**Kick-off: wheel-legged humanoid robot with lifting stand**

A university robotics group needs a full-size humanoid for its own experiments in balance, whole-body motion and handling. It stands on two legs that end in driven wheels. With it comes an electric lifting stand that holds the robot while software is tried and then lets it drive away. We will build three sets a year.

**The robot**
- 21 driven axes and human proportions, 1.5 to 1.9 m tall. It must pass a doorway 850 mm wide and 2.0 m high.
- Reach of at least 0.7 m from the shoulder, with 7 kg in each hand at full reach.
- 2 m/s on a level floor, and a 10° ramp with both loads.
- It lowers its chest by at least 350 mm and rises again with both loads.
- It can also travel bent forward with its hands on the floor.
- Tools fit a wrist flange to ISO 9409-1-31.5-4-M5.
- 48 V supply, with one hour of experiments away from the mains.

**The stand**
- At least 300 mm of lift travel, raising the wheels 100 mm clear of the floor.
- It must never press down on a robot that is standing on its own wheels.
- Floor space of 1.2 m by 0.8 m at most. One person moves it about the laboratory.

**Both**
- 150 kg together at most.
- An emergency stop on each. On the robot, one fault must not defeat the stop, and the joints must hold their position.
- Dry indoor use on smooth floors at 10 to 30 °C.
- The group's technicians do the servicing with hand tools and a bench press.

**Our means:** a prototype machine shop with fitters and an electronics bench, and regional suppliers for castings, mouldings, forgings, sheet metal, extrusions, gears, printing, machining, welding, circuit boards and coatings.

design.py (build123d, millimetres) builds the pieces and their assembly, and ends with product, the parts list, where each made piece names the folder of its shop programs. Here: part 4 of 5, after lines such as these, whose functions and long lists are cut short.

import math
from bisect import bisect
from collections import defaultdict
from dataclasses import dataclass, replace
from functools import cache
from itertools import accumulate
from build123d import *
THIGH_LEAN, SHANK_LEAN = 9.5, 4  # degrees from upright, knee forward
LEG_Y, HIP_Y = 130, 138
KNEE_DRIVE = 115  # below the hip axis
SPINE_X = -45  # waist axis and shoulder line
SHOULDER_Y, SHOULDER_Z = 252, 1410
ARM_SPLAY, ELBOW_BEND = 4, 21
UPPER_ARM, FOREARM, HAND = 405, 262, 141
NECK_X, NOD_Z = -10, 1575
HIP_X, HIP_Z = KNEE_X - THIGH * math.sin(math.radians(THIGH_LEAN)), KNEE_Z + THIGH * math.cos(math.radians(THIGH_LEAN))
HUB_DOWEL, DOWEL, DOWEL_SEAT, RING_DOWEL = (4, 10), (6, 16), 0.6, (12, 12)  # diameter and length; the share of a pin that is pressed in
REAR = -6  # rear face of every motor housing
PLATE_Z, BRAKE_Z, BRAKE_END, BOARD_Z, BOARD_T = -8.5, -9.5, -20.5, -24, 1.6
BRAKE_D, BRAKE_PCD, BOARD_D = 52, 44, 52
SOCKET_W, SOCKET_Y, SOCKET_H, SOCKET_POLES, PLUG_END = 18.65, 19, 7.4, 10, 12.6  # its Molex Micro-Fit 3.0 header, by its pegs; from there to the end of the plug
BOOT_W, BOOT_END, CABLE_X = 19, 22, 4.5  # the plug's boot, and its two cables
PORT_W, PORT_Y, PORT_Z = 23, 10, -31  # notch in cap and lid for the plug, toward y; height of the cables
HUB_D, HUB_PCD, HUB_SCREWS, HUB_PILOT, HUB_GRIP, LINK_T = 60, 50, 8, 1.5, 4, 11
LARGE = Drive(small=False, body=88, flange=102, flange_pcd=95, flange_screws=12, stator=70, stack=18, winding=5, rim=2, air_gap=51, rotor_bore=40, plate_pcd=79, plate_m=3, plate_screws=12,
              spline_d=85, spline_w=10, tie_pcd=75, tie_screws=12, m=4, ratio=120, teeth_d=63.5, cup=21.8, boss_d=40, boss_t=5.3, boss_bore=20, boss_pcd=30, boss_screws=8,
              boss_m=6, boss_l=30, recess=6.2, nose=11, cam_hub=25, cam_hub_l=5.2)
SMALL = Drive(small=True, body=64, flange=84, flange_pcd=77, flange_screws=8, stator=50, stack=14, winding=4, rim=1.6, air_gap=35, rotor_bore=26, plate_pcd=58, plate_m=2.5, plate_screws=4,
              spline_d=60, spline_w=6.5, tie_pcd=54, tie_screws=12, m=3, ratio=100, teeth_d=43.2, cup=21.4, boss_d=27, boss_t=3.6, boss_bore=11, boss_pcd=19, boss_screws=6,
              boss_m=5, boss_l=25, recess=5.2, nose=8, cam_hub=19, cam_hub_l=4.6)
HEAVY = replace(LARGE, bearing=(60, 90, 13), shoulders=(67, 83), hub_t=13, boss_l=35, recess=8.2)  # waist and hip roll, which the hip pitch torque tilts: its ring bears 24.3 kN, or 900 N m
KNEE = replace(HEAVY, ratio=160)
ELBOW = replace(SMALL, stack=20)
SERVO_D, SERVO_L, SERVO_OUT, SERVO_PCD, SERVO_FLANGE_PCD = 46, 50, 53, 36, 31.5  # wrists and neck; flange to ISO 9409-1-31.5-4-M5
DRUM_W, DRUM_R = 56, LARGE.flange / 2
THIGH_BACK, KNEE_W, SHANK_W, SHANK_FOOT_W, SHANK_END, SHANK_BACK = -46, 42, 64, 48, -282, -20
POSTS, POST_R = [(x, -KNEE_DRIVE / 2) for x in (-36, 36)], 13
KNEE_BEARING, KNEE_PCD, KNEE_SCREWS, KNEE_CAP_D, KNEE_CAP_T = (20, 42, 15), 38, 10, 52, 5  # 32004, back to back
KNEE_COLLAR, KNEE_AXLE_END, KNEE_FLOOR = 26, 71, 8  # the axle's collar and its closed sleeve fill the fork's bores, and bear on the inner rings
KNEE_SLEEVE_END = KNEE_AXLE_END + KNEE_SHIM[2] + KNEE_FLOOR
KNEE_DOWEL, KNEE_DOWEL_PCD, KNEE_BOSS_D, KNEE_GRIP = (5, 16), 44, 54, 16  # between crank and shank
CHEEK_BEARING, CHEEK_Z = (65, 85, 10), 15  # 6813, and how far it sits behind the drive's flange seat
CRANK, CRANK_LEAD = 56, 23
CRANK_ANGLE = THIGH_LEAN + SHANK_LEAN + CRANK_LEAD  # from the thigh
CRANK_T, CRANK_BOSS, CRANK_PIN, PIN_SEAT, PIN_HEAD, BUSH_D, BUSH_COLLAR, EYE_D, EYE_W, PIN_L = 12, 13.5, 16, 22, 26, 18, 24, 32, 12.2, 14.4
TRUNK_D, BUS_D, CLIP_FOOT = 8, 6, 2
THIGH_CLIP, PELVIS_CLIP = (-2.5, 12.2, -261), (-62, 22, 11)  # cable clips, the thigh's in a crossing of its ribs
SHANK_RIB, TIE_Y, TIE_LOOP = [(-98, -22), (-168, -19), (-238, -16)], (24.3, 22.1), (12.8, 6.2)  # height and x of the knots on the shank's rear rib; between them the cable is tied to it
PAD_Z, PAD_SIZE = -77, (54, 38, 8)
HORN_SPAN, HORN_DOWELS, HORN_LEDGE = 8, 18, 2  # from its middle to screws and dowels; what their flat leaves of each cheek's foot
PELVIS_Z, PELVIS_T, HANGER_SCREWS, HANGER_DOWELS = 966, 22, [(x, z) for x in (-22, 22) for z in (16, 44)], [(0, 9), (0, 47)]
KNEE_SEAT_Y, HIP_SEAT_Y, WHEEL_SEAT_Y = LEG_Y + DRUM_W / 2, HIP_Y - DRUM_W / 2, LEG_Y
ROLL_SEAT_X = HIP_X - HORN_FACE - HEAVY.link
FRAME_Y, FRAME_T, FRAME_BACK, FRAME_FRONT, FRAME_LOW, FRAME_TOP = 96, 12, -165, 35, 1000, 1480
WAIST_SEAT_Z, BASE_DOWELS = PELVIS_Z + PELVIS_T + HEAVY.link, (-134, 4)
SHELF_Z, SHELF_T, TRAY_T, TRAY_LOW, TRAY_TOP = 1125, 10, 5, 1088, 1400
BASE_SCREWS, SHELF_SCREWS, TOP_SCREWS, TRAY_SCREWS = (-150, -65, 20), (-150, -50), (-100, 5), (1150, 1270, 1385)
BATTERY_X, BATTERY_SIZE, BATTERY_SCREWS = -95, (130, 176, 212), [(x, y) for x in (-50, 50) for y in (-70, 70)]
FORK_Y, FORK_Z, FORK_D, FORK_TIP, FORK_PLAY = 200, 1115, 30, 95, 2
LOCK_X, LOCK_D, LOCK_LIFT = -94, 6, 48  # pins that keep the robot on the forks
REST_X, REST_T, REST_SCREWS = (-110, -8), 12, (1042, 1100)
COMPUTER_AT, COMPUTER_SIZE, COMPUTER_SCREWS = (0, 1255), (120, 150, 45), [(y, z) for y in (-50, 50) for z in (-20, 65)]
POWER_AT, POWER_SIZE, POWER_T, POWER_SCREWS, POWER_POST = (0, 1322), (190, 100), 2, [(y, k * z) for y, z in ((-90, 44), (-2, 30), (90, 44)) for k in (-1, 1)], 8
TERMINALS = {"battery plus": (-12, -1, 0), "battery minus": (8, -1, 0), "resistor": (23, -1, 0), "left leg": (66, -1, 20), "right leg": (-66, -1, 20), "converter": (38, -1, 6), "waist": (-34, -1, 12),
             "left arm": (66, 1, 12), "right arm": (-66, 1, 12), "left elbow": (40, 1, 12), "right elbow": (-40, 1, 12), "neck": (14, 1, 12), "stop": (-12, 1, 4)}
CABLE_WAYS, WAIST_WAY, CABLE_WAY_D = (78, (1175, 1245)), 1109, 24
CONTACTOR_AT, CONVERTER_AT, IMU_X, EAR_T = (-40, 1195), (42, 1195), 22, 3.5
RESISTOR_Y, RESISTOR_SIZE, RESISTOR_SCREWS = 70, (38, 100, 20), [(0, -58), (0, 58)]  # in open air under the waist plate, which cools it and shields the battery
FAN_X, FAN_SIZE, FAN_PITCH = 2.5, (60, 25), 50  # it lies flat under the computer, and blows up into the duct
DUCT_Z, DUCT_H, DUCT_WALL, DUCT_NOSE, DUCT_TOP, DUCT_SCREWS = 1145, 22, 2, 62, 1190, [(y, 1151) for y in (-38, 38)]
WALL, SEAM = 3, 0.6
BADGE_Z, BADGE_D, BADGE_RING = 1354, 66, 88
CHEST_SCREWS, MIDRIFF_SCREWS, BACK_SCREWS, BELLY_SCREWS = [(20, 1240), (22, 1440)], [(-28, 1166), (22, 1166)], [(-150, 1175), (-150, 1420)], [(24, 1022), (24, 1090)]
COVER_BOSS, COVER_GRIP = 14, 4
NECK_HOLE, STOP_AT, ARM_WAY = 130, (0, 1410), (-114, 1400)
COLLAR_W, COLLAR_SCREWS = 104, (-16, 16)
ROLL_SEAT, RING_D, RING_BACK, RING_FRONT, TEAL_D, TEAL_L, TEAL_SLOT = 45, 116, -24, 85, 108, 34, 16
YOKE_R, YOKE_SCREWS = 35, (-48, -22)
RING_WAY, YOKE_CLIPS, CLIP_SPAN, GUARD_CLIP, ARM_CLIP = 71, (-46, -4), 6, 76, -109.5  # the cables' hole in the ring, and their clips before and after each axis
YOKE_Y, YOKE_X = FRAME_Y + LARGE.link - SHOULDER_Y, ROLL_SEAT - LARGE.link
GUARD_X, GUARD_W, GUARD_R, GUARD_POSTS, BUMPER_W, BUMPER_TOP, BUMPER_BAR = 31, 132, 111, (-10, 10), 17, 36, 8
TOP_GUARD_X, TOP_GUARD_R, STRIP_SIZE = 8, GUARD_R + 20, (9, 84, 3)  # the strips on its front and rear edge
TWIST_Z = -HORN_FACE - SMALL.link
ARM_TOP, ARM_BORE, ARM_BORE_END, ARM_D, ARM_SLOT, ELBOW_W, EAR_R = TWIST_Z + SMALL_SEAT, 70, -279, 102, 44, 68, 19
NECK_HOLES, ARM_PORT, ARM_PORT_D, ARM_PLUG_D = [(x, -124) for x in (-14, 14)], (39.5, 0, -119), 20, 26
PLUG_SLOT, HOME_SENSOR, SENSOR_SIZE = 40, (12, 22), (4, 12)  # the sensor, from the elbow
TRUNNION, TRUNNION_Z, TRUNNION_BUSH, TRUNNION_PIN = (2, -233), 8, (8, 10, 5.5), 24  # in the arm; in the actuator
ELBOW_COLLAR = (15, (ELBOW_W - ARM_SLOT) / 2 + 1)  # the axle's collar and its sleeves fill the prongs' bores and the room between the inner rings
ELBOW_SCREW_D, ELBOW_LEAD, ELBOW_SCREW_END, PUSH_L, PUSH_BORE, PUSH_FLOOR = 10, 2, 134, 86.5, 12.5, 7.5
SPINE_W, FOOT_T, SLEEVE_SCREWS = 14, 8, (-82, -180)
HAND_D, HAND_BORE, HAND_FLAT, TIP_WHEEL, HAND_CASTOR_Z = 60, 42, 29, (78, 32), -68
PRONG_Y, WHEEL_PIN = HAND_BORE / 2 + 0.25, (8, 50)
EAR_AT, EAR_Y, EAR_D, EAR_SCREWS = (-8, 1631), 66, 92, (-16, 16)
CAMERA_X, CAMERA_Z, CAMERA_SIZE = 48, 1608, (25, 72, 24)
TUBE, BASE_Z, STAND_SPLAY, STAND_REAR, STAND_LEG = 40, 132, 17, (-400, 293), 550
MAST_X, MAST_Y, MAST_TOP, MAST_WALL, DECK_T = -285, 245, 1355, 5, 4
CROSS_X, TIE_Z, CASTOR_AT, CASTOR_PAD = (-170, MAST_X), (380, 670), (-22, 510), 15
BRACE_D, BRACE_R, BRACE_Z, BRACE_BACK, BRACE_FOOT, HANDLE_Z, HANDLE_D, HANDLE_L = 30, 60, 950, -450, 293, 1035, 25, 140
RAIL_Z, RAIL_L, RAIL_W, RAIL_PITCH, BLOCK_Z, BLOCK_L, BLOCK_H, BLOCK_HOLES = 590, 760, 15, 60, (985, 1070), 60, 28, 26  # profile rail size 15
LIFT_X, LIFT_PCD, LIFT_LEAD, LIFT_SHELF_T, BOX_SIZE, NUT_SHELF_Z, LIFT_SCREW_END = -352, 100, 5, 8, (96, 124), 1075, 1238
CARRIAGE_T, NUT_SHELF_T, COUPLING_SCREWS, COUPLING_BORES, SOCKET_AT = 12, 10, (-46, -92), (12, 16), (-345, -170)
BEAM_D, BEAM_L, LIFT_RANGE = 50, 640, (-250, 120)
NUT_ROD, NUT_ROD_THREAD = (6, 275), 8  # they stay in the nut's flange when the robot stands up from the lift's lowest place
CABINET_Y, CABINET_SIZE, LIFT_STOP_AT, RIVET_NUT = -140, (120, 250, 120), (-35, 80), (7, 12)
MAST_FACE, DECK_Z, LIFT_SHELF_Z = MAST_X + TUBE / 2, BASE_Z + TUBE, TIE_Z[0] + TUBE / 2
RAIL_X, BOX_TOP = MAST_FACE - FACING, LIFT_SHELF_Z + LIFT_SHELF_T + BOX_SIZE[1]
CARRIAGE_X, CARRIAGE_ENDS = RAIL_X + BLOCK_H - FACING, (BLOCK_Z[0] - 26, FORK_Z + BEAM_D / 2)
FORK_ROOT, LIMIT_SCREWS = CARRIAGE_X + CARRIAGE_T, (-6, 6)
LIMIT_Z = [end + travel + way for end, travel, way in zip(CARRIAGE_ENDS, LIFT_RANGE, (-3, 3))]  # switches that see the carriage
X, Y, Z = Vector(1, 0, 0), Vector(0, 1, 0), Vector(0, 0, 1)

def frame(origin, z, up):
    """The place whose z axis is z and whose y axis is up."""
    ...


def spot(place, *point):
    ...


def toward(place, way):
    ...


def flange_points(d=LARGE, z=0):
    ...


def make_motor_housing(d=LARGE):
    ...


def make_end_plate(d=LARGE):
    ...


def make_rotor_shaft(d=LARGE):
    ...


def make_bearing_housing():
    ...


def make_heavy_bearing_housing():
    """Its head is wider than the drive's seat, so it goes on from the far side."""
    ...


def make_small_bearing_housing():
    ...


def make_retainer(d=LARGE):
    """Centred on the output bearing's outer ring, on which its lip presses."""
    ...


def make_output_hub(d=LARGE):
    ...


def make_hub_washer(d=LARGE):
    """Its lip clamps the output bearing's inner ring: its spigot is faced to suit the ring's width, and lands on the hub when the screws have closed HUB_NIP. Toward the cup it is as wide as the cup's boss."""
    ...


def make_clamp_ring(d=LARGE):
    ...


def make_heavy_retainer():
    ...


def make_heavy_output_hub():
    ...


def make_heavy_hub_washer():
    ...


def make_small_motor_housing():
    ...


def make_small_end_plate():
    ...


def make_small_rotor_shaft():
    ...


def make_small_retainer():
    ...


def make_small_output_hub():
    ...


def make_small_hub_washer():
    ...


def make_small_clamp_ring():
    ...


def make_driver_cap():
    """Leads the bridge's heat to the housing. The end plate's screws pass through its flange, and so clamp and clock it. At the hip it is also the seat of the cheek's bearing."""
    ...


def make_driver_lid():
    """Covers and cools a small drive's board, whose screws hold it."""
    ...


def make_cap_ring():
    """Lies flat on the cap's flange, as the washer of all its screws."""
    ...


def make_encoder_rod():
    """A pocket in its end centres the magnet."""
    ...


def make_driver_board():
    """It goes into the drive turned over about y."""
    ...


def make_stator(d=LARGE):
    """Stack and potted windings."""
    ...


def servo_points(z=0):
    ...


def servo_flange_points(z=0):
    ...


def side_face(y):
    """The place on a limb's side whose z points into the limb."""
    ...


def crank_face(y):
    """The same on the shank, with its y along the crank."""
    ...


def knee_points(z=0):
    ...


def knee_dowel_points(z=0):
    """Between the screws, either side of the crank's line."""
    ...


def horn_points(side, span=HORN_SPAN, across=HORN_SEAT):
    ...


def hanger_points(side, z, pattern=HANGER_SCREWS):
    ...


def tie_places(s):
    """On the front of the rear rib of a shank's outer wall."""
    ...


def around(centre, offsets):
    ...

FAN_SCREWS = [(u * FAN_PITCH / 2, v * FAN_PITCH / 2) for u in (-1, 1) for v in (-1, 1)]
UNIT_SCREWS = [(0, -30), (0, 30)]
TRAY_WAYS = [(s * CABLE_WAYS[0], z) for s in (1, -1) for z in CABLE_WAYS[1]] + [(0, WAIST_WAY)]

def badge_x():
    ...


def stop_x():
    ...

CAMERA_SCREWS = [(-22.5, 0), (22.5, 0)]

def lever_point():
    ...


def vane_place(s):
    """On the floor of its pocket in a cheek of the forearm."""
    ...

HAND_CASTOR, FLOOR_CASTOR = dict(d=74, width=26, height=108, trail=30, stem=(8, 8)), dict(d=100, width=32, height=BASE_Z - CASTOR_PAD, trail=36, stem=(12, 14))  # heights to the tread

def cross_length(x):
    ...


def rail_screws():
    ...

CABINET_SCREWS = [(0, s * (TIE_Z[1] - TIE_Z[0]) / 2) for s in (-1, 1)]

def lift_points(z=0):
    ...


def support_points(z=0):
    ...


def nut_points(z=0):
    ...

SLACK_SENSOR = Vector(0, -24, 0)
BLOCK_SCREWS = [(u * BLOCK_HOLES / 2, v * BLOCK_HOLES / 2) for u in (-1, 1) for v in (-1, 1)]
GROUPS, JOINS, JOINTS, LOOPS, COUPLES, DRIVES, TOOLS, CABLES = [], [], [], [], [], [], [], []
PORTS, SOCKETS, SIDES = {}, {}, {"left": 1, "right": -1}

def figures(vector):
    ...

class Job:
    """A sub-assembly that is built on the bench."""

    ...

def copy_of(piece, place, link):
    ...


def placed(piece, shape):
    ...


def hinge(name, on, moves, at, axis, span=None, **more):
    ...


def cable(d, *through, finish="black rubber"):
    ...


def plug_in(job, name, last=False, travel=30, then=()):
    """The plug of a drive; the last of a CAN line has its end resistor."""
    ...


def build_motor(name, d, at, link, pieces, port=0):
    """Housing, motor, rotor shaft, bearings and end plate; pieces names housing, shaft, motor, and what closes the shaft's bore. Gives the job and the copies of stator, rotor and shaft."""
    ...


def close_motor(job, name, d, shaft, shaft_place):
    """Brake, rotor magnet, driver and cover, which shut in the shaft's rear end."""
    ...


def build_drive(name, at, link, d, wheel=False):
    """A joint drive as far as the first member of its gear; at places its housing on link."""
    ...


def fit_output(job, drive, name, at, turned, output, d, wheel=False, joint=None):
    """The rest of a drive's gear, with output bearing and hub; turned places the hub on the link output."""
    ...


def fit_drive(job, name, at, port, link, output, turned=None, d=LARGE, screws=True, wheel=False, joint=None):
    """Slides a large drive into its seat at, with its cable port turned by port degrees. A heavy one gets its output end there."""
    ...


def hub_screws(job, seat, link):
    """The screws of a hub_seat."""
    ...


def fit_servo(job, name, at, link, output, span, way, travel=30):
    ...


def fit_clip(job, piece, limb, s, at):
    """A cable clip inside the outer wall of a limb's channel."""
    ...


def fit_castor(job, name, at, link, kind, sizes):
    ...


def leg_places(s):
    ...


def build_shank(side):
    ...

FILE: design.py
def build_leg(side):
    s = SIDES[side]
    out, (thigh, shank) = s * Y, leg_places(s)
    upper, lower, hip, crank, rod = (f"{side} {n}" for n in ("thigh", "shank", "hip", "crank", "knee link"))
    along = toward(thigh, Z)
    throw = along.rotate(Axis.Y, CRANK_ANGLE)
    job = Job(f"{side} leg", upper)
    bone = job.put("Thigh", thigh)
    fit_clip(job, bone, thigh, s, THIGH_CLIP)
    job.put("Thigh pad", thigh * frame((DRUM_R - 2, 0, PAD_Z), X, Z), toward(thigh, X), 10, join=(bone, "glue"))
    for k in (1, -1):
        job.bearing("Knee bearing", shank * side_face(k * KNEE_W / 2), (bone, upper), (None, lower), k * Y)
        job.dowels("Ring dowel", bone, thigh, [(x, k * DRUM_W / 2, z) for x, z in POSTS], -k * Y, RING_DOWEL[1] / 2)
    foot = build_shank(side)
    job.take(foot, -toward(shank, Z), 70)
    cap, cup = shank * crank_face(s * SHANK_W / 2), Job(f"{side} knee sleeve", lower)
    job.put("Knee axle", cap, out, 75, lower)
    job.screws("M5x12", cap, knee_points(-KNEE_CAP_T), Z, lower)
    cup.put("Knee sleeve", cap)
    cup.put("Knee shim", cap * Pos(0, 0, KNEE_AXLE_END), out, 25)
    job.take(cup, -out, 25)
    job.screws("M8x25", cap, [(0, 0, KNEE_SLEEVE_END)], -Z, lower)  # class 12.9, drawn to 25 N m: 17 kN on the shim, twice the bearings' greatest thrust
    seat = thigh * Pos(0, 0, -KNEE_DRIVE) * side_face(s * DRUM_W / 2)
    turned = frame(seat.position, -out, throw)
    fit_drive(job, f"{side} knee", seat, 90 * s, upper, crank, turned, KNEE, joint=crank)
    cranks = turned * Pos(0, 0, KNEE.link), frame(spot(shank, 0, -s * (SHANK_W / 2 + CRANK_BOSS), 0), -out, throw)

    pitch, joint = frame((HIP_X, s * HIP_SEAT_Y, HIP_Z), out, -X), Job(hip, hip)
    turned = frame(pitch.position, out, along)
    ring = joint.put("Hip ring", pitch)
    drive = fit_drive(joint, f"{side} hip pitch", pitch, -30 * s, hip, upper, turned)
    outer, inner = turned * Pos(0, 0, LARGE.link), frame(spot(pitch, 0, 0, -CHEEK_Z), -out, along)
    job.take(joint, along, 60)
    job.put("Hip cheek", outer, out, 40)
    hub_screws(job, outer, upper)
    job.screws("M8x60", outer, [(*p, HUB_GRIP) for p in POSTS], -Z)
    cheek = Job(f"{side} inner cheek", upper)
    cheek.bearing("Cheek bearing", inner, (cheek.put("Inner cheek", inner), upper), (drive.cap, hip), out)
    job.take(cheek, -out, 18)
    job.screws("M8x30", inner, [(*p, HUB_GRIP) for p in POSTS], -Z)

    for piece, place, carrier in zip(("Drive crank", "Knee crank"), cranks, (crank, lower)):
        arm = Job(f"{side} {piece.lower()}", carrier)
        web = arm.put(piece, place)
        arm.put("Crank pin", place * Pos(0, CRANK, 0), out, 30, join=(web, "press"))
        if carrier == lower:
            arm.dowels("Knee dowel", web, place, knee_dowel_points(-CRANK_BOSS), Z, DOWEL_SEAT * KNEE_DOWEL[1])
        job.take(arm, -out, 22)
    hub_screws(job, cranks[0], crank)
    job.screws("M5x25", cranks[1], knee_points(KNEE_GRIP - CRANK_BOSS), -Z, lower)  # class 12.9, drawn to 8 N m
    eyes = [frame(spot(c, 0, CRANK, CRANK_T + (PIN_L - EYE_W) / 2), -out, along) for c in cranks]
    link = Job(rod, rod)
    bar = link.put("Knee link", eyes[0])
    for eye in eyes:
        for end in (eye, eye * Pos(0, 0, EYE_W) * Rot(180, 0, 0)):
            link.put("Link bush", end, toward(end, -Z), 10, join=(bar, "press"))
    job.take(link, -out, 16)
    for place, carrier in zip(cranks, (crank, lower)):
        job.put("Stop washer", place * Pos(0, CRANK, CRANK_T + PIN_L), -out, 10, carrier)
        job.screws("M8x12", place, [(0, CRANK, CRANK_T + PIN_L + 2)], -Z, carrier)
    hanger = build_hip_roll(side)
    job.take(hanger, -X, 30)
    fix_horn(job, hanger.horn, ring, hip)
    for drive in ("hip roll", "hip pitch", "knee", "wheel"):
        plug_in(job, f"{side} {drive}", drive == "wheel")
    for place in tie_places(s):
        tie = copy_of("Cable tie", shank * place, lower)
        job.steps.append({"put": [tie], "in_place": "tied"})
        JOINS.append([tie, foot.bone, "tie"])

    hinge(f"{side} hip pitch", hip, upper, pitch.position, -Y, (-27, 80))
    hinge(f"{side} knee", upper, lower, shank.position, Y, (-THIGH_LEAN - SHANK_LEAN, 118))
    hinge(crank, upper, crank, seat.position, Y)
    hinge(rod, crank, rod, eyes[0].position, Y)
    LOOPS.append({"between": [rod, lower], "at": figures(eyes[1].position), "axis": figures(Y)})
    return job


def fix_horn(job, horn, ring, link):
    for k in (1, -1):
        job.dowels("Dowel", ring, horn, horn_points(k, HORN_DOWELS, DRUM_W / 2), -k * Y, link=link)
        job.screws("M6x16", horn, horn_points(k), -k * Y, link)


def build_hip_roll(side):
    s, hip = SIDES[side], f"{side} hip"
    job, seat = Job(f"{side} hanger", "pelvis"), frame((ROLL_SEAT_X, s * HIP_Y, HIP_Z), X, Z)
    job.dowels("Dowel", job.put("Hip hanger", seat), seat, [(x, PELVIS_Z - HIP_Z, z) for x, z in HANGER_DOWELS], -Y)
    job.horn = frame(spot(seat, 0, 0, HEAVY.link), X, Y)
    fit_drive(job, f"{side} hip roll", seat, 90 * s, "pelvis", hip, frame(seat.position, X, Y), HEAVY)
    job.put("Horn", job.horn, X, 10, hip)
    hub_screws(job, job.horn, hip)
    hinge(f"{side} hip roll", "pelvis", hip, (HIP_X, s * HIP_Y, HIP_Z), s * X, (-23, 23))
    return job


def arm_places(s):
    upper = Pos(SPINE_X, s * SHOULDER_Y, SHOULDER_Z) * Rot(s * ARM_SPLAY, 0, 0)
    return upper, upper * Pos(0, 0, -UPPER_ARM) * Rot(0, -ELBOW_BEND, 0)


def actuator_places(s):
    """Of the elbow actuator's housing, and of the eye of its push tube."""
    upper, lower = arm_places(s)
    trunnion, pin, across = spot(upper, TRUNNION[0], 0, TRUNNION[1]), spot(lower, lever_point()), toward(upper, Y)
    line = (pin - trunnion).normalized()
    return frame(trunnion - line * TRUNNION_Z, line, across), frame(pin, line, across)


def build_elbow_actuator(side):
    (at, eye), name = actuator_places(SIDES[side]), f"{side} elbow"
    link, spin, push, out = f"{name} actuator", f"{name} rotor", f"{side} push tube", toward(at, Z)
    job, stator, magnets, shaft = build_motor(name, ELBOW, at, link, ("Elbow housing", "Elbow shaft", "Elbow motor", None), -90)
    for k in (1, -1):
        job.dowels("Trunnion bush", job.housing, at, [(0, k * ELBOW.body / 2, TRUNNION_Z)], -k * Y, TRUNNION_BUSH[2])
    screw, nut = job.unit([("Elbow screw", at, spin), ("Elbow nut", eye, push)], out, 20)  # its M8 tail is drawn to 15 N m with threadlocker, 14 times the motor's peak, while the shaft is held by its flat
    job.put("Nut stop", at * Pos(0, 0, ELBOW_SCREW_END), out, 10, spin)
    job.screws("M4x8", at, [(0, 0, ELBOW_SCREW_END + 1)], -Z, spin)
    job.put("Push tube", eye, out, 100, push)  # screwed on to the nut with 20 N m and threadlocker
    close_motor(job, name, ELBOW, shaft, at)
    JOINTS.append({"name": push, "type": "slide", "on": link, "moves": push, "at": figures(eye.position), "axis": figures(out), "range": [-54.5, 9.2]})
    COUPLES.append({"follows": spin, "drive": push, "ratio": -360 / ELBOW_LEAD, "between": [screw, nut], "unit": True})
    # The screw pushes with 2000 N, 3000 at most, on a lever of 19 when the arm is straight, 36 at 60 degrees and 17 at 120; the ratings are those of the shortest
    #   Its life is 166 million turns at 2000 N, and over 9000 hours of full strokes with the payload
    DRIVES.append({"joint": name, "by": [stator, magnets], "rated": 33, "peak": 50, "speed": 185, "brake": True})
    return job


def build_forearm(side):
    lower, link, grip = arm_places(SIDES[side])[1], f"{side} forearm", f"{side} hand"
    job, hand = Job(link, link), lower * Pos(0, 0, -FOREARM)
    job.bone = job.put("Forearm", lower)
    vane = lower * vane_place(-SIDES[side])
    job.put("Home vane", vane, toward(vane, Z), 10, join=(job.bone, "glue"))
    for k in (1, -1):
        job.put("Elbow sleeve", lower * frame((0, 0, 0), k * Y, Z), k * toward(lower, Y), 25, f"{side} upper arm")
        job.bearing("Elbow bearing", lower * side_face(k * (ARM_SLOT / 2 - 1)), (job.bone, link), (None, f"{side} upper arm"), k * toward(lower, Y))
    fit_servo(job, f"{side} wrist", lower * frame((0, 0, SERVO_OUT - FOREARM), -Z, Y), link, grip, (-90, 90), -toward(lower, Z))
    job.screws("M3x12", lower, servo_points(SERVO_OUT - FOREARM + FOOT_T), -Z)
    job.put("Hand", hand, -toward(lower, Z), 10, grip)
    job.screws("M5x16", hand, servo_flange_points(-8), Z, grip)
    axle = hand * frame((0, 0, -HAND), Y, Z)
    tip = job.put("Tip wheel", axle, -toward(lower, Z), 60, f"{side} tip wheel")
    job.step([copy_of("Wheel pin", axle * Pos(0, 0, WHEEL_PIN[1] - PRONG_Y), grip)], toward(lower, Y), 60)
    hinge(f"{side} tip wheel", grip, f"{side} tip wheel", axle.position, toward(lower, Y), holds_by="hand")
    fit_castor(job, f"{side} hand castor", hand * Location(Plane((-HAND_FLAT, 0, HAND_CASTOR_Z), x_dir=Z, z_dir=X)), grip, "Hand castor", HAND_CASTOR)
    for turn in (0, 180):
        half = lower * Rot(0, 0, turn)
        job.put("Forearm cover", half, toward(half, Y), 45)
        job.screws("M3x10", half, [(0, SPINE_W / 2 + COVER_GRIP, z) for z in SLEEVE_SCREWS], -Y)
    TOOLS.append({"on": tip, "at": figures(axle.position), "payload_kg": 7})
    return job


def build_arm(side):
    s = SIDES[side]
    (upper, lower), link, shoulder = arm_places(s), f"{side} upper arm", f"{side} shoulder"
    along, across = toward(upper, Z), toward(upper, Y)
    job = Job(f"{side} arm", link)
    bone = job.put("Upper arm", upper)
    job.put("Proximity sensor", upper * Pos(HOME_SENSOR[0], 0, HOME_SENSOR[1] - UPPER_ARM) * side_face(-s * ELBOW_W / 2), -s * across, 15, join=(bone, "glue"))
    actuator = build_elbow_actuator(side)
    GROUPS.append({"group": actuator.name, "steps": actuator.steps})
    at, eye = actuator_places(s)
    job.steps.append({"put": [f"@{actuator.name}"], "turn": {"at": figures(spot(at, 0, 0, TRUNNION_Z)), "axis": figures(across), "angle": round(along.get_angle(-toward(at, Z)), 2)}, "from": figures(along), "travel": 340})
    for k in (1, -1):
        job.dowels("Trunnion pin", bone, upper, [(TRUNNION[0], k * ARM_D / 2, TRUNNION[1])], -k * Y, (ARM_D - ELBOW.body) / 2 + TRUNNION_BUSH[2] - 0.2)  # to 0.2 of end play
    twist = upper * Pos(0, 0, TWIST_Z)
    drive = build_drive(f"{side} twist", twist, link, SMALL)
    fit_output(drive, drive, f"{side} twist", twist, twist, shoulder, SMALL)
    job.take(drive, along, 90)
    job.screws("M3x25", twist, flange_points(SMALL, SMALL.retainer_end - SMALL.m), -Z)
    job.horn = twist * Pos(0, 0, SMALL.link)
    job.put("Horn", job.horn, along, 10, shoulder)
    hub_screws(job, job.horn, shoulder)
    job.put("Cable clip", upper * frame((-SMALL.flange / 2, 0, ARM_CLIP), -X, Z), -X, 10, join=(bone, "press"))
    job.put("Arm plug", upper * frame(ARM_PORT, X, Z), X, 20, join=(bone, "press"))
    plug_in(job, f"{side} twist")
    plug_in(job, f"{side} elbow")
    forearm = build_forearm(side)
    job.take(forearm, toward(eye, Z), 70)
    ear = upper * Pos(0, 0, -UPPER_ARM)
    axle = ear * side_face(s * ELBOW_W / 2)
    job.put("Elbow axle", axle, s * across, 75)
    job.put("Elbow sleeve", axle * Pos(0, 0, ELBOW_W - ELBOW_COLLAR[1]), -s * across, 20)
    job.put("Axle washer", axle * Pos(0, 0, ELBOW_W), -s * across, 10)
    job.screws("M6x12", axle, [(0, 0, ELBOW_W + 1.6)], -Z)
    job.put("Lever pin", eye * frame((0, -20, 0), Y, Z), s * across, 45, f"{side} forearm", (forearm.bone, "press"))
    hinge(f"{side} twist", shoulder, link, twist.position, s * along, (-90, 90))
    hinge(f"{side} elbow", link, f"{side} forearm", lower.position, -across, (-ELBOW_BEND, 120 - ELBOW_BEND))
    hinge(f"{side} trunnion", link, f"{side} elbow actuator", spot(at, 0, 0, TRUNNION_Z), across)
    LOOPS.append({"between": [f"{side} push tube", f"{side} forearm"], "at": figures(eye.position), "axis": figures(across)})
    return job


def fit_arm(job, side):
    s, yoke, shoulder = SIDES[side], f"{side} yoke", f"{side} shoulder"
    centre, upper = Pos(SPINE_X, s * SHOULDER_Y, SHOULDER_Z), arm_places(s)[0]
    angle = job.put("Shoulder yoke", centre * Rot(90 - 90 * s, 0, 0), s * Y, 10, yoke)
    hub_screws(job, centre * frame((0, s * YOKE_Y, 0), s * Y, Z), yoke)
    ring, roll = Job(shoulder, shoulder), frame((ROLL_SEAT, 0, 0), -X, Z)
    hoop = ring.put("Shoulder ring", upper)
    ring.put("Ring bush", upper * Pos(RING_WAY, 0, RING_D / 2), toward(upper, Z), 10, join=(hoop, "press"))
    fit_drive(ring, f"{side} shoulder roll", upper * roll, 0, shoulder, yoke, centre * roll, screws=False)
    plug_in(ring, f"{side} shoulder roll", True, travel=9, then=[X * 30])
    ring.put("Shoulder cover", upper * roll, X, 40)
    ring.screws("M3x40", upper * roll, flange_points(z=REAR - TEAL_L + 5), Z)
    arm = build_arm(side)
    ring.take(arm, -toward(upper, Z), 25)
    fix_horn(ring, arm.horn, hoop, shoulder)
    guard, shield_place = Job(f"{side} side guard", shoulder), upper * Pos(GUARD_X, 0, 0) * Rot(0, 0, 90 - 90 * s)
    plate = guard.put("Side guard", shield_place)
    guard.put("Cable clip", shield_place * frame((0, GUARD_CLIP, -9), -Z, X), -toward(upper, Z), 10, join=(plate, "press"))
    guard.put("Bumper", shield_place, toward(shield_place, Y), 70, join=(plate, "glue"))
    ring.take(guard, toward(shield_place, Y), 60)
    ring.screws("M4x10", shield_place, [(x, RING_D / 2 + COVER_GRIP, 0) for x in GUARD_POSTS], -Y)
    job.take(ring, X, 150)
    hub_screws(job, centre * frame((YOKE_X, 0, 0), -X, Z), yoke)
    for y in YOKE_CLIPS:
        for z in (-CLIP_SPAN, CLIP_SPAN):
            job.put("Cable clip", centre * frame((YOKE_X - LINK_T, s * y, z), -X, Y), -X, 10, yoke, (angle, "press"))
    top = Job(f"{side} top guard", yoke)
    shell = top.put(top.name.capitalize(), centre)
    for turn in (0, 180):
        top.put("Edge strip", centre * Pos(TOP_GUARD_X, 0, 0) * Rot(0, 0, turn), Z, 20, join=(shell, "glue"))
    job.take(top, Z, 100)
    job.screws("M4x12", centre, [(YOKE_X - LINK_T / 2, s * y, YOKE_R + COVER_GRIP) for y in YOKE_SCREWS], -Z, yoke)
    hinge(f"{side} shoulder pitch", "torso", yoke, centre.position, -Y, (-45, 150))
    hinge(f"{side} shoulder roll", yoke, shoulder, centre.position, s * X, (-10 - ARM_SPLAY, 100 - ARM_SPLAY))


def fit_head(job):
    here, neck = Location(), Pos(NECK_X, 0, FRAME_TOP + SERVO_OUT)
    job.put("Neck bracket", neck, Z, 10, "neck")
    job.screws("M5x16", neck, servo_flange_points(8), -Z, "neck")
    nod = frame((NECK_X, SERVO_L / 2, NOD_Z), -Y, Z)
    fit_servo(job, "neck pitch", nod, "neck", "head", (-30, 30), -Y, 55)
    job.screws("M3x12", nod, servo_points(-6), Z, "neck")
    head = Job("head frame", "head")
    beam = head.put("Head frame", here)
    for s in (1, -1):
        for x in (*EAR_SCREWS, 0):
            head.put("Insert", frame((EAR_AT[0] + x, s * (EAR_Y - WALL), EAR_AT[1]), s * Y, Z), s * Y, 10, join=(beam, "press"))  # melted in
    lens = frame((CAMERA_X, 0, CAMERA_Z), X, Z)
    head.put("Camera", lens, X, 10)
    head.screws("M3x10", lens, [(*p, -4) for p in CAMERA_SCREWS], Z)
    job.take(head, -Y, 20)
    job.screws("M5x16", nod, servo_flange_points(SERVO_OUT + 8), -Z, "head")
    face = Job("face", "head")
    face.put("Visor", here, -X, 30, join=(face.put("Face", here), "glue"), then=[Z * 12, -X * 85])
    job.take(face, X, 110)
    job.put("Skull", here, -X, 90, "head")
    for s in (1, -1):
        ear = frame((EAR_AT[0], s * EAR_Y, EAR_AT[1]), s * Y, Z)
        job.screws("M3x8", ear, [(x, 0, 0) for x in EAR_SCREWS], -Z, "head")
        job.put("Ear cap", ear, s * Y, 10, "head")
        job.screws("M3x16", ear, [(0, 0, 6)], -Z, "head")


TRAY_REAR, TRAY_FACE = frame((FRAME_FRONT, 0, 0), X, Z), frame((FRAME_FRONT + TRAY_T, 0, 0), X, Z)


def build_tray():
    job = Job("tray", "torso")
    tray = job.put("Tray", TRAY_REAR)
    for way in TRAY_WAYS:
        job.put("Cable bush", TRAY_FACE * Pos(*way), X, 10, join=(tray, "press"))
    job.put("Computer", TRAY_REAR * Pos(*COMPUTER_AT) * Rot(0, 180, 0), -X, 10)
    job.screws("M4x10", TRAY_FACE, around(COMPUTER_AT, COMPUTER_SCREWS), -Z)
    blower, fan = Job("duct", "torso"), Pos(FAN_X, 0, DUCT_Z - FAN_SIZE[1])
    duct = blower.put("Duct", Location())
    for x, y in FAN_SCREWS:
        blower.put("Insert", frame((FAN_X + x, y, DUCT_Z), -Z, Y), -Z, 10, join=(duct, "press"))  # melted in
    blower.put("Fan", fan, -Z, 10)
    blower.screws("M3x30", fan, FAN_SCREWS, Z)
    job.take(blower, -X, 75)
    job.screws("M3x10", TRAY_REAR * Pos(0, 0, -5), DUCT_SCREWS, Z)
    job.step([copy_of("Board post", TRAY_FACE * Pos(*p), "torso") for p in around(POWER_AT, POWER_SCREWS)], X, 10)
    job.put("Power board", TRAY_FACE * Pos(*POWER_AT, POWER_POST), X, 10)
    job.screws("M3x6", TRAY_FACE * Pos(0, 0, POWER_POST + POWER_T), around(POWER_AT, POWER_SCREWS), -Z)
    for unit, at in (("Contactor", CONTACTOR_AT), ("Converter", CONVERTER_AT)):
        job.put(unit, TRAY_FACE * Pos(*at), X, 10)
        job.screws("M4x8", TRAY_FACE * Pos(0, 0, EAR_T), around(at, UNIT_SCREWS), -Z)
    return job


def build_side(side):
    s, job = SIDES[side], Job(f"{side} side", "torso")
    plate = job.put("Side plate", frame((0, s * (FRAME_Y + FRAME_T / 2) + FRAME_T / 2, 0), -Y, Z))
    job.put("Frame bush", frame((ARM_WAY[0], s * (FRAME_Y + FRAME_T), ARM_WAY[1]), s * Y, Z), s * Y, 15, join=(plate, "press"))
    fit_drive(job, f"{side} shoulder pitch", frame((SPINE_X, s * FRAME_Y, SHOULDER_Z), s * Y, Z), -90 * s, "torso", f"{side} yoke")
    plug_in(job, f"{side} shoulder pitch")
    for x in REST_X:
        job.put("Rest bracket", frame((x - s * REST_T / 2, 0, 0), s * X, Z), s * Y, 10)
        job.screws("M6x25", Location(), [(x, s * FRAME_Y, z) for z in REST_SCREWS], s * Y)
    return job


def fit_cover(job, cover, screws, way):
    if isinstance(cover, Job):
        job.take(cover, way, 170)
    else:
        job.put(cover, Location(), way, 170)
    for s in (1, -1):
        job.screws("M4x12", Location(), [(x, s * (FRAME_Y + FRAME_T + COVER_GRIP), z) for x, z in screws], -s * Y)


def build_robot():
    here, job = Location(), Job("robot", "torso")
    base = job.put("Waist plate", Pos(0, 0, WAIST_SEAT_Z - FRAME_T))
    for s in (1, -1):
        job.dowels("Dowel", base, here, [(x, s * FRAME_Y, WAIST_SEAT_Z - FRAME_T / 2) for x in BASE_DOWELS], -s * Y)
    resistor = frame((SPINE_X, RESISTOR_Y, WAIST_SEAT_Z - FRAME_T), -Z, X)
    job.put("Brake resistor", resistor, -Z, 10)
    job.screws("M4x12", resistor, [(*p, EAR_T) for p in RESISTOR_SCREWS], -Z)
    fit_drive(job, "waist", frame((SPINE_X, 0, WAIST_SEAT_Z), -Z, Y), 90, "torso", "pelvis", d=HEAVY)
    plug_in(job, "waist", True)
    hinge("waist", "torso", "pelvis", (SPINE_X, 0, PELVIS_Z), Z, (-45, 45))
    job.put("Inertial unit", Pos(IMU_X, 0, WAIST_SEAT_Z), Z, 10)
    job.screws("M3x10", Pos(IMU_X, 0, WAIST_SEAT_Z + EAR_T), [(0, -22), (0, 22)], -Z)
    pack, top = Job("battery", "torso"), Job("neck plate", "torso")
    pack.put("Battery shelf", Pos(0, 0, SHELF_Z))
    pack.put("Battery", Pos(BATTERY_X, 0, SHELF_Z + SHELF_T), Z, 10)
    pack.screws("M5x16", Pos(BATTERY_X, 0, SHELF_Z), BATTERY_SCREWS, Z)
    top.put("Frame bush", frame((NECK_X, 0, FRAME_TOP - FRAME_T), -Z, Y), -Z, 15, join=(top.put("Neck plate", Pos(0, 0, FRAME_TOP - FRAME_T)), "press"))
    fit_servo(top, "neck yaw", Pos(NECK_X, 0, FRAME_TOP), "torso", "neck", (-60, 60), Z, 10)
    top.screws("M3x16", Pos(NECK_X, 0, FRAME_TOP - FRAME_T), servo_points(), Z)
    rows = (("M6x25", BASE_SCREWS, WAIST_SEAT_Z - FRAME_T / 2), ("M5x20", SHELF_SCREWS, SHELF_Z + SHELF_T / 2), ("M6x25", TOP_SCREWS, FRAME_TOP - FRAME_T / 2))
    for side, s in SIDES.items():
        job.take(build_side(side), s * Y, 40)
        for (size, columns, z), plate in zip(rows, (None, pack, top)):
            if plate and s > 0:
                job.take(plate, -Y, 40)
            job.screws(size, here, [(x, s * (FRAME_Y + FRAME_T), z) for x in columns], -s * Y)
    job.take(build_tray(), X, 60)
    job.screws("M4x12", TRAY_FACE, [(s * (FRAME_Y + FRAME_T / 2), z) for s in (1, -1) for z in TRAY_SCREWS], -Z)

    pelvis, place = Job("pelvis", "pelvis"), Pos(SPINE_X, 0, PELVIS_Z)
    bone = pelvis.put("Pelvis", place)
    for side, s in SIDES.items():
        pelvis.put("Trunk clip", place * frame((PELVIS_CLIP[0], s * PELVIS_CLIP[1], PELVIS_CLIP[2]), -X, Z), -X, 10, join=(bone, "press"))
        pelvis.take(build_leg(side), -Z, 10)
        pelvis.screws("M8x25", place, hanger_points(s, 11), -Z)
    job.take(pelvis, -Z, 20)
    hub_screws(job, frame((SPINE_X, 0, PELVIS_Z + PELVIS_T), -Z, Y), "pelvis")

    chest, back = Job("chest", "torso"), Job("back", "torso")
    chest.put("Badge", frame((badge_x() - 4, 0, BADGE_Z), X, Z), X, 15, join=(chest.put("Chest cover", here), "glue"))
    back.put("Back cover", here)
    stop = frame((stop_x(), *STOP_AT), -X, Z)
    back.put("Stop button", stop, -X, 50)
    back.put("Stop button nut", stop, X, 45)
    for cover, screws, way in (("Belly cover", BELLY_SCREWS, X), ("Midriff cover", MIDRIFF_SCREWS, X), (chest, CHEST_SCREWS, X), (back, BACK_SCREWS, -X)):
        fit_cover(job, cover, screws, way)
    for s in (1, -1):
        foot = Pos(SPINE_X, s * (FRAME_Y + FRAME_T / 2), FRAME_TOP) * Rot(0, 0, 90 - 90 * s)
        job.put("Collar", foot, Z, 35)
        job.screws("M4x12", foot, [(x, 0, COVER_GRIP) for x in COLLAR_SCREWS], -Z)
    fit_head(job)
    for side in SIDES:
        fit_arm(job, side)
    return job


CABINET = frame((MAST_X - TUBE / 2 - 1, CABINET_Y, sum(TIE_Z) / 2), -X, Z)


def build_stand():
    job, lift = Job("stand", "stand"), Pos(LIFT_X, 0, 0)
    across = lambda x, half, z: Pos(x, half, z) * Rot(0, 0, -90)
    weld = lambda copy, *others: JOINS.extend([copy, other, "weld"] for other in others)  # MAG fillet welds
    crosses = [job.put("Rear cross tube", across(CROSS_X[1], cross_length(CROSS_X[1]) / 2, BASE_Z + TUBE / 2))]
    runs = {s: Pos(STAND_REAR[0], s * STAND_REAR[1], BASE_Z + TUBE / 2) * Rot(0, 0, s * STAND_SPLAY) for s in (1, -1)}
    legs = {s: job.put("Stand leg", runs[s], s * Y, 10, join=(crosses[0], "weld")) for s in runs}
    weld(job.put("Front cross tube", across(CROSS_X[0], cross_length(CROSS_X[0]) / 2, BASE_Z + TUBE / 2), Z, 45), *legs.values())
    deck = job.put("Deck", Pos(0, 0, DECK_Z), Z, 10)
    weld(deck, crosses[0], *legs.values())
    masts = {s: job.put("Mast", Location(Plane((MAST_X, s * MAST_Y, DECK_Z + DECK_T), x_dir=Z, z_dir=X)), Z, 10, join=(deck, "weld")) for s in runs}
    ties = [job.put("Mast tie", across(MAST_X, MAST_Y - TUBE / 2, z), X, 45) for z in TIE_Z]
    for tie in ties:
        weld(tie, *masts.values())
    job.put("Motor shelf", lift * Pos(0, 0, LIFT_SHELF_Z), Z, 10, join=(ties[0], "weld"))
    handles = {}
    for side, s in SIDES.items():
        weld(job.put(f"{side} brace".capitalize(), Location(), s * Y, 50), masts[s], legs[s])
        handles[s] = job.put("Handle", frame((MAST_X - TUBE / 2, s * MAST_Y, HANDLE_Z), -X, Z), -X, 10, join=(masts[s], "weld"))
        for along, turn in zip(CASTOR_AT, (0, 180)):
            job.put("Castor pad", runs[s] * Pos(along, 0, -TUBE / 2 - CASTOR_PAD) * Rot(0, 0, turn), -Z, 10, join=(legs[s], "weld"))
    for side, s in SIDES.items():
        for end, kind, along, swivel in zip(("rear", "front"), ("Braked castor", "Floor castor"), CASTOR_AT, (0, 180)):
            fit_castor(job, f"{side} {end} castor", Pos(spot(runs[s], along, 0, -TUBE / 2 - CASTOR_PAD)) * Rot(0, 0, swivel), "stand", kind, FLOOR_CASTOR)
        for along, way in ((0, -X), (STAND_LEG, X)):
            job.put("Leg plug", runs[s] * frame((along, 0, 0), way, Z), toward(runs[s], way), 15, join=(legs[s], "press"))
        job.put("Mast plug", Pos(MAST_X, s * MAST_Y, MAST_TOP), Z, 15, join=(masts[s], "press"))
        job.put("Handle plug", frame((MAST_X - TUBE / 2 - HANDLE_L, s * MAST_Y, HANDLE_Z), -X, Z), -X, 15, join=(handles[s], "press"))
        rail = frame((RAIL_X, s * MAST_Y, RAIL_Z), X, Z)
        _, *blocks = job.unit([("Rail", rail, "stand"), *[("Rail block", rail * Pos(0, z - RAIL_Z, 0), "carriage") for z in BLOCK_Z]], X, 10)
        covered = [y for y in rail_screws() if any(abs(RAIL_Z + y - z) < BLOCK_L / 2 for z in BLOCK_Z)]
        job.screws("M4x14", rail, [(0, y, 10) for y in rail_screws() if y not in covered], -Z)
        job.screws("M4x14", rail, [(0, y, 10) for y in covered], -Z)
        job.steps[-1]["aside"] = {block: [0, 0, 2.5 * BLOCK_L] for block in blocks}
    shelf, top = lift * Pos(0, 0, LIFT_SHELF_Z), lift * Pos(0, 0, BOX_TOP)
    motor, shaft = job.unit([("Lift motor", shelf, "stand"), ("Lift motor shaft", shelf, "lift screw")], -X, 115)
    job.put("Coupling", top, Z, 30, "lift screw")
    job.screws("Set screw M5x12", top, [(0, -COUPLING_BORES[1] / 2 - 11.5, COUPLING_SCREWS[1])], Y, "lift screw")
    job.put("Coupling box", shelf * Pos(0, 0, LIFT_SHELF_T), Z, 90, then=[-X * 110])
    for s in (1, -1):
        job.screws("M6x30", shelf, [p for p in lift_points(-10) if s * p.Y > 0], Z, then=[Y * 50 * s, -X * 150])
    job.put("Lift socket", Pos(*SOCKET_AT, DECK_Z + DECK_T), Z, 10)
    job.screws("M4x8", Pos(0, 0, DECK_Z + DECK_T + EAR_T), around(SOCKET_AT, UNIT_SCREWS), -Z)
    spindle = Job("lift screw", "lift screw")
    screw, nut = spindle.unit([("Lift screw", top, "lift screw"), ("Lift nut", lift * Pos(0, 0, NUT_SHELF_Z), "carriage")])
    spindle.put("Lift support", top, -Z, 85, "stand")
    spindle.put("Stop washer", lift * Pos(0, 0, LIFT_SCREW_END), Z, 10)
    spindle.screws("M8x12", lift, [(0, 0, LIFT_SCREW_END + 2)], -Z)
    job.take(spindle, Z, 70)
    job.screws("Set screw M5x12", top, [(0, -COUPLING_BORES[0] / 2 - 11.5, COUPLING_SCREWS[0])], Y, "lift screw")
    job.screws("M5x25", top, support_points(15), -Z)
    carriage, face = Job("carriage", "carriage"), frame((CARRIAGE_X, 0, 0), X, Z)
    plate = carriage.put("Carriage", face)
    seat = lift * Pos(0, 0, NUT_SHELF_Z)
    ledge = carriage.put("Nut shelf", seat, -X, 10, join=(plate, "weld"))
    beam = carriage.put("Fork beam", frame((FORK_ROOT + BEAM_D / 2, -BEAM_L / 2, FORK_Z), Y, X), X, 10, join=(plate, "weld"))
    bars = {s: carriage.put("Fork bar", frame((FORK_ROOT, s * FORK_Y, FORK_Z), X, Z), X, 60) for s in runs}
    for s, bar in bars.items():
        weld(bar, plate, beam)
        carriage.put("Bar plug", frame((FORK_TIP, s * FORK_Y, FORK_Z), X, Z), X, 15, join=(bar, "press"))
        carriage.put("Beam plug", frame((FORK_ROOT + BEAM_D / 2, s * BEAM_L / 2, FORK_Z), s * Y, Z), s * Y, 15, join=(beam, "press"))
    carriage.dowels("Nut rod", ledge, seat, nut_points()[::2], Z, NUT_SHELF_T)
    carriage.put("Proximity sensor", seat * Pos(SLACK_SENSOR + Z * 0.5), Z, 15, join=(ledge, "glue"))
    job.take(carriage, Z, 560)
    JOINS.append([ledge, nut, "rests"])
    ends = nut_points(NUT_SHELF_T - NUT_ROD[1] - 0.8)[::2]
    for end in ends:
        job.put("Rod washer", seat * Pos(end), -Z, 10, "carriage")
    job.screws("M3x6", seat, ends, Z, "carriage")
    job.screws("M4x16", face, [(*p, CARRIAGE_T) for s in (1, -1) for z in BLOCK_Z for p in around((s * MAST_Y, z), BLOCK_SCREWS)], -Z, "carriage")
    for z in LIMIT_Z:
        switch = frame((MAST_X, TUBE / 2 - MAST_Y, z), Y, Z)
        job.put("Limit switch", switch, Y, 10)
        job.screws("M3x16", switch, [(0, y, 10) for y in LIMIT_SCREWS], -Z)
    for tie, z in zip(ties, TIE_Z):
        job.put("Rivet nut", frame((MAST_X - TUBE / 2, CABINET_Y, z), -X, Z), -X, 15, join=(tie, "crimp"))
    job.unit([("Lift controller", CABINET, "stand"), ("Lift stop button", CABINET * frame((LIFT_STOP_AT[0], CABINET_SIZE[1] / 2, LIFT_STOP_AT[1]), Y, Z), "stand")], -X, 20)
    job.screws("M5x12", CABINET, [(*p, EAR_T) for p in CABINET_SCREWS], -Z, then=[-X * CABINET_SIZE[2]])
    JOINTS.append({"name": "lift", "type": "slide", "on": "stand", "moves": "carriage", "at": [MAST_FACE, MAST_Y, BLOCK_Z[0]], "axis": [0, 0, 1], "range": list(LIFT_RANGE)})
    hinge("lift screw", "stand", "lift screw", top.position, Z)
    COUPLES.append({"follows": "lift screw", "drive": "lift", "ratio": -360 / LIFT_LEAD, "between": [screw, nut], "unit": True})
    DRIVES.append({"joint": "lift", "by": [motor, shaft], "rated": 2000, "peak": 2400, "speed": 50, "brake": True})  # the controller limits the current to what carriage and coupling bear
    return job



def port(drive, seat, leaving=True):
    """One of the two cables at the boot of a drive's plug."""
    return off_port(drive, seat, SOCKET_Y + BOOT_END, leaving)

def off_port(drive, seat, reach, leaving=True, rise=0):
    link, at = PORTS[drive]
    return link, spot(at, CABLE_X * seat, reach, PORT_Z - rise), toward(at, Y) * (1 if leaving else -1)


def through_clip(link, limb, s, at):
    return route(link, s, *[((at[0], at[1] - CLIP_FOOT - BUS_D / 2, at[2] + z), (0, 0, -1)) for z in (4, -4)], place=limb)


def terminal(name, leaving=True):
    along, edge, _ = TERMINALS[name]
    return "torso", spot(TRAY_FACE, POWER_AT[0] + along, POWER_AT[1] + edge * (POWER_SIZE[1] / 2 - 2), POWER_POST + POWER_T + 5), Z * edge * (1 if leaving else -1)


def route(link, s, *points, place=Location()):
    """Points (at, way) on a link."""
    flip = lambda v: Vector(v) - Y * (1 - s) * Vector(v).Y
    return [(link, spot(place, flip(at)), toward(place, flip(way))) for at, way in points]


def wire_leg(side):
    """Two pairs run as far as the hip pitch drive, and one from there on."""
    s = SIDES[side]
    thigh, shank = leg_places(s)
    roll, pitch, knee, wheel = (f"{side} {joint}" for joint in ("hip roll", "hip pitch", "knee", "wheel"))
    way, low, clip = CABLE_WAYS[0], CABLE_WAYS[1][0], SPINE_X + PELVIS_CLIP[0] - CLIP_FOOT - TRUNK_D / 2
    cable(TRUNK_D, terminal(f"{side} leg"), *route("torso", s, ((56, 60, 1244), (0.1, 0, -1)), ((69, way - 3, 1204), (0, 0.3, -1)), ((36, way, low), (-1, 0, -0.1)), ((-4, 74, 1134), (-0.4, 0, -1)), ((-70, 70, 1098), (-1, -0.1, 0)), ((-132, 40, 1066), (-0.3, -0.3, -1))),
          *route("pelvis", s, *[((clip, PELVIS_CLIP[1], PELVIS_Z + z), -Z) for z in (PELVIS_T, 0)], ((-128, 20, 912), (-0.3, 0, -1)), ((-178, 14, 846), -X), ((-234, 34, 882), (-0.3, 0.6, 0.5))), port(roll, s, False))
    cable(TRUNK_D, port(roll, -s), *route("pelvis", s, ((-200, 54, 892), (1, 0, -0.2))), *route(f"{side} hip", s, ((-138, 60, 866), (1, 0.2, -0.1))), off_port(pitch, -s, 58, False, 1), port(pitch, -s, False))
    cable(BUS_D, port(pitch, s), off_port(pitch, s, 58, rise=1), *route(f"{side} hip", s, ((-114, 84, 822), (-0.4, 0.2, -1))),
          *route(f"{side} thigh", s, ((-114, 4, -118), (0, 1, -0.2)), ((-78, 56, -112), (1, 0.2, 0)), place=thigh), port(knee, s, False))
    cable(BUS_D, port(knee, -s), *route(f"{side} thigh", s, ((-72, 40, -152), (0.1, -0.6, -1)), ((-28, 8, -212), (0.7, 0, -1)), place=thigh), *through_clip(f"{side} thigh", thigh, s, THIGH_CLIP),
          *route(f"{side} shank", s, ((-50, 6, 0), -Z), place=shank), *[p for tie in tie_places(s) for p in route(f"{side} shank", s, *[((BUS_D / 2 - TIE_LOOP[0], 0, z), -Z) for z in (6, -6)], place=shank * tie)],
          *route(f"{side} shank", s, ((-36, -4, -262), (-0.2, -0.7, -1)), place=shank), off_port(wheel, -s, 52, False), port(wheel, -s, False))


def wire_arm(side):
    """Both cables cross one shoulder axis at a time, each time in a free loop between two clips."""
    s = SIDES[side]
    (upper, lower), centre = arm_places(s), Pos(SPINE_X, s * SHOULDER_Y, SHOULDER_Z)
    pitch, roll, twist, elbow = (f"{side} {joint}" for joint in ("shoulder pitch", "shoulder roll", "twist", "elbow"))
    yoke, shoulder, arm, clip = f"{side} yoke", f"{side} shoulder", f"{side} upper arm", CLIP_FOOT + BUS_D / 2
    back = YOKE_X - LINK_T - clip
    out_of_chest = lambda x: route("torso", s, *[((ARM_WAY[0] + x, y, ARM_WAY[1]), Y) for y in (FRAME_Y, 158)])
    along_yoke = lambda z: route(yoke, s, ((back, YOKE_CLIPS[0] - 4, z), Y), ((back, YOKE_CLIPS[1] + 4, z), Y), place=centre)
    cable(BUS_D, terminal(f"{side} arm"), *route("torso", s, ((55, 64, 1396), Z), ((28, 58, 1420), (-1, -0.3, 0)), ((-88, 20, 1418), -X), ((-110, 44, 1416), Y)), port(pitch, -s, False))
    cable(BUS_D, port(pitch, s), *out_of_chest(3.5),
          *route("torso", s, ((-64, -73, -32), (0.2, 0, -1)), ((-88, -80, -84), -X), ((-114, -84, -40), Z), ((-80, -76, CLIP_SPAN), X), place=centre), *along_yoke(CLIP_SPAN),
          *route(shoulder, s, ((-72, 54, 0), (0, 1, -0.2)), ((-40, 84, -14), X), *[((GUARD_X + x, GUARD_CLIP, -9 - clip), X) for x in (-4, 4)], ((72, 68, 16), (0.1, -0.25, 1)), ((76, 24, 78), -Y), place=upper), off_port(roll, -s, 58, False), port(roll, -s, False))
    cable(BUS_D, terminal(f"{side} elbow"), *route("torso", s, ((55, 38, 1384), Z), ((30, 34, 1407), -X), ((-88, 44, 1396), (-1, 0.4, 0))), *out_of_chest(-3.5),
          *route("torso", s, ((-71, -66, -38), (0.2, 0, -1)), ((-96, -70, -98), -X), ((-124, -72, -52), Z), ((-82, -73, -CLIP_SPAN), X), place=centre), *along_yoke(-CLIP_SPAN),
          *route(shoulder, s, ((-74, 44, -18), (-1, 0.3, -0.6)), ((-102, 28, -60), (0.1, -0.8, -1)), place=upper),
          *route(arm, s, *[((-SMALL.flange / 2 - clip, 0, ARM_CLIP + z), -Z) for z in (3.5, -3.5)], ((-74, 4, -139), (-1, 0.2, -0.3)), ((-100, 9, -165), -Z), place=upper), port(twist, s, False))
    cable(BUS_D, port(twist, -s), *route(arm, s, ((-88, -10, -176), -X), ((-110, -10, -198), -Z), ((-88, -8, -220), X), place=upper), port(elbow, s, False))
    servo = SERVO_OUT - FOREARM
    cable(5, port(elbow, -s), *route(arm, s, ((-66, 5, -228), (0.1, 0, -1)), ((-36, 8, -300), (0.3, 0, -1)), ((-40, 8, -380), (-0.2, 0, -1)), place=upper),
          *route(f"{side} forearm", s, ((-42, 6, -14), (0.2, 0, -1)), ((-28, 3, -70), -Z), ((-21, 0, servo + 20), -Z), ((-21, 0, servo), -Z), place=lower))
    (x, z), (link, at) = HOME_SENSOR, PORTS[elbow]
    cable(2, *route(arm, s, ((x, -ELBOW_W / 2, z - UPPER_ARM), -Y), ((x, -45, z + 18 - UPPER_ARM), Z), ((x, -34, z + 40 - UPPER_ARM), Y), ((-4, -17, -336), (-1, 0.2, 0.3)), ((-36, 15 * s, -284), (-0.3, 0, 1)), ((-60, 12 * s, -220), Z), place=upper),
          *[(link, spot(at, 1.05 - PORT_W / 2, y, BOARD_Z - BOARD_T - 1.2), toward(at, -Y)) for y in (SOCKET_Y + BOOT_END, BOARD_D / 2 - 5)])


def wire_torso():
    on = lambda *points: route("torso", 1, *points)
    way, high, pack = CABLE_WAYS[0], CABLE_WAYS[1][1], BATTERY_X + BATTERY_SIZE[0] / 2
    east, west, up, down = (1, 0, 0), (-1, 0, 0), (0, 0, 1), (0, 0, -1)
    unit_top = CONTACTOR_AT[1] + 23
    cable(6, *on(((pack, -way, high), east), ((38, -way, high), east), ((68, -52, unit_top), (0, 0.3, -1))), finish="red rubber")
    cable(6, *on(((66, -28, unit_top), up)), terminal("battery plus", False), finish="red rubber")
    cable(6, *on(((pack, way, high), east), ((44, way, high), east), ((72, 48, high - 6), (0, -1, -0.1))), terminal("battery minus", False))
    cable(3, *on(((50, CONTACTOR_AT[0] + 20, CONTACTOR_AT[1] - 14), (0, 1, 0)), ((50, CONVERTER_AT[0] - 23, CONVERTER_AT[1] - 14), (0, 1, 0))), finish="red rubber")
    cable(4, terminal("converter"), *on(((54, 34, unit_top), down)))
    cable(5, terminal("resistor"), *on(((52, 6, 1222), (0.1, -0.1, -1)), ((DUCT_NOSE + 5, 8, 1160), down), ((58, 36, 1108), (-0.2, 0.7, -1)), ((44, 80, 1062), (-1, 0.6, -0.6)),
                                       ((SPINE_X + RESISTOR_SIZE[1] / 2, RESISTOR_Y + 12, 1055), west)), finish="white rubber")
    cable(6, terminal("waist"), *on(((51, -12, 1222), (0.1, 0.1, -1)), ((DUCT_NOSE + 5, -8, 1160), down), ((63, -6, 1130), (-0.3, 0, -1)), ((38, -CABLE_X, WAIST_WAY), west)), port("waist", -1, False))
    cable(4, terminal("neck"), *on(((53, 12, 1404), (-0.2, 0, 1)), ((NECK_X, 3, FRAME_TOP - 16), up), ((NECK_X, 3, FRAME_TOP), up)))
    cable(3, terminal("stop"), *on(((53, -12, 1392), up), ((30, -10, STOP_AT[1]), west), ((stop_x() + 45, *STOP_AT), west)))
    cable(4, *on(((NECK_X, -3, FRAME_TOP), down), ((NECK_X, -3, FRAME_TOP - 12), down), ((-30, -4, 1448), west), ((-50, 0, 1476), up), ((-50, 4, 1510), up)),
          *route("neck", 1, ((-56, 10, 1556), up), ((NECK_X - SERVO_D / 2, 10, NOD_Z), east)))
    cable(3, *on(((5, -20, COMPUTER_AT[1] + 75), up), ((-14, -14, 1376), (-1, 0, 1)), ((-56, -10, 1450), up), ((-54, -10, 1510), up)),
          *route("head", 1, ((-58, -14, 1580), (0.2, 0, 1)), ((-20, -12, 1610), east), ((20, 30, 1608), (1, 0.3, 0)), ((CAMERA_X, 32, CAMERA_Z), east)))
    board = lambda along, edge, way: on(((FRAME_FRONT + TRAY_T + POWER_POST + POWER_T + 3, edge * (POWER_SIZE[0] / 2 - 2), POWER_AT[1] + along), (0, edge * way, 0)))
    cable(4, *board(0, 1, 1), *on(((56, 112, 1298), down), ((57, 92, 1266), (-0.2, -0.6, -1)), ((36, 83.5, high + 3), west), ((12, COMPUTER_SIZE[0] / 2, high + 12), (0, -1, 0))))
    cable(2, *board(0, -1, 1), *on(((56, -108, 1296), down), ((52, -94, 1220), down), ((46, -60, CONTACTOR_AT[1] + 2), (0, 1, 0))))
    cable(2, *on(((5, -42, COMPUTER_AT[1] - 75), down), ((10, -40, 1122), (0.2, 0.3, -1)), ((IMU_X, -13, WAIST_SEAT_Z + 18), (0.1, 0.3, -1))))
    for gap, colour in ((0, "black"), (2.5, "red")):
        cable(1.5, *on(((50, 54 + gap, CONVERTER_AT[1] - 23), down), ((47, 56 + gap, 1122), down), ((34, 54 + gap, 1106), west), ((12 - gap, 44, 1122), (-0.4, -0.6, 1)), ((8 - gap, FAN_SIZE[0] / 2, 1130), (0, -1, 0))), finish=f"{colour} rubber")
    inlet, (under, over) = DECK_Z + DECK_T + 30, (CABINET.position.Z + k * CABINET_SIZE[1] / 2 for k in (-1, 1))
    cable(8, *route("stand", 1, ((LIFT_X, -40, 230), -Y), ((LIFT_X, CABINET_Y + 30, 300), up), ((LIFT_X, CABINET_Y + 30, under), up)))
    cable(8, *route("stand", 1, ((*SOCKET_AT, inlet), up), ((*SOCKET_AT, under), up)))
    for z, x in zip(LIMIT_Z, (MAST_X - 26, MAST_X - 31)):
        cable(3, *route("stand", 1, ((MAST_X - 6, 25 - MAST_Y, z), west), ((x, 28 - MAST_Y, z - 25), down), ((x, 28 - MAST_Y, TIE_Z[1] + 40), down), ((x, CABINET_Y - 50, over), down)))
    sensor = Vector(LIFT_X, 0, NUT_SHELF_Z + 0.5 + SENSOR_SIZE[1]) + SLACK_SENSOR
    cable(2, *route("carriage", 1, (sensor, up), (sensor + (0, -24, 16), -Y), (sensor + (0, -56, -20), down)),
          *route("stand", 1, ((-440, CABINET_Y + 50, over), down), ((-446, CABINET_Y + 20, over - 90), -Y), ((-446, CABINET_Y - 10, over), up), ((-414, CABINET_Y - 24, over), down)))


def build_all():
    job = build_stand()
    job.take(build_robot(), X, 350)
    wire_torso()
    for side, s in SIDES.items():
        wire_leg(side)
        wire_arm(side)
        pin, at = f"{side} lock pin", Vector(LOCK_X, s * FORK_Y, FORK_Z + FORK_D / 2)
        job.put("Lock pin", Pos(at), Z, LOCK_LIFT, pin)
        JOINTS.append({"name": pin, "type": "slide", "on": "carriage", "moves": pin, "at": figures(at), "axis": [0, 0, 1], "range": [0, LOCK_LIFT], "comes_out": True})
    JOINTS.append({"name": "roll off", "type": "slide", "on": "carriage", "moves": "torso", "at": [REST_X[0], FORK_Y, FORK_Z], "axis": [1, 0, 0], "range": [0, 500], "comes_out": True,
                   "after": {f"{side} lock pin": LOCK_LIFT for side in SIDES}})
    return job


if __name__ == "__main__":
    whole = build_all()
    assembly = Compound(children=[
        *placed("Motor housing", make_motor_housing()),  # Motor housing
        *placed("End plate", make_end_plate()),  # End plate
        *placed("Rotor shaft", make_rotor_shaft()),  # Rotor shaft
        *placed("Bearing housing", make_bearing_housing()),  # Bearing housing
        *placed("Retainer", make_retainer()),  # Retainer
        *placed("Output hub", make_output_hub()),  # Output hub
        *placed("Hub washer", make_hub_washer()),  # Hub washer
        *placed("Clamp ring", make_clamp_ring()),  # Clamp ring
        *placed("Driver cap", make_driver_cap()),  # Driver cap
        *placed("Cap ring", make_cap_ring()),  # Cap ring
        *placed("Encoder rod", make_encoder_rod()),  # Encoder rod
        *placed("Driver board", make_driver_board()),  # Driver board
        *placed("Driver lid", make_driver_lid()),  # Driver lid
        *placed("Heavy bearing housing", make_heavy_bearing_housing()),  # Heavy bearing housing
        *placed("Heavy retainer", make_heavy_retainer()),  # Heavy retainer
        *placed("Heavy output hub", make_heavy_output_hub()),  # Heavy output hub
        *placed("Heavy hub washer", make_heavy_hub_washer()),  # Heavy hub washer
        *placed("Small motor housing", make_small_motor_housing()),  # Small motor housing
        *placed("Small end plate", make_small_end_plate()),  # Small end plate
        *placed("Small rotor shaft", make_small_rotor_shaft()),  # Small rotor shaft
        *placed("Small bearing housing", make_small_bearing_housing()),  # Small bearing housing
        *placed("Small retainer", make_small_retainer()),  # Small retainer
        *placed("Small output hub", make_small_output_hub()),  # Small output hub
        *placed("Small hub washer", make_small_hub_washer()),  # Small hub washer
        *placed("Small clamp ring", make_small_clamp_ring()),  # Small clamp ring
        *placed("Motor stator", make_stator()),  # Motor stator
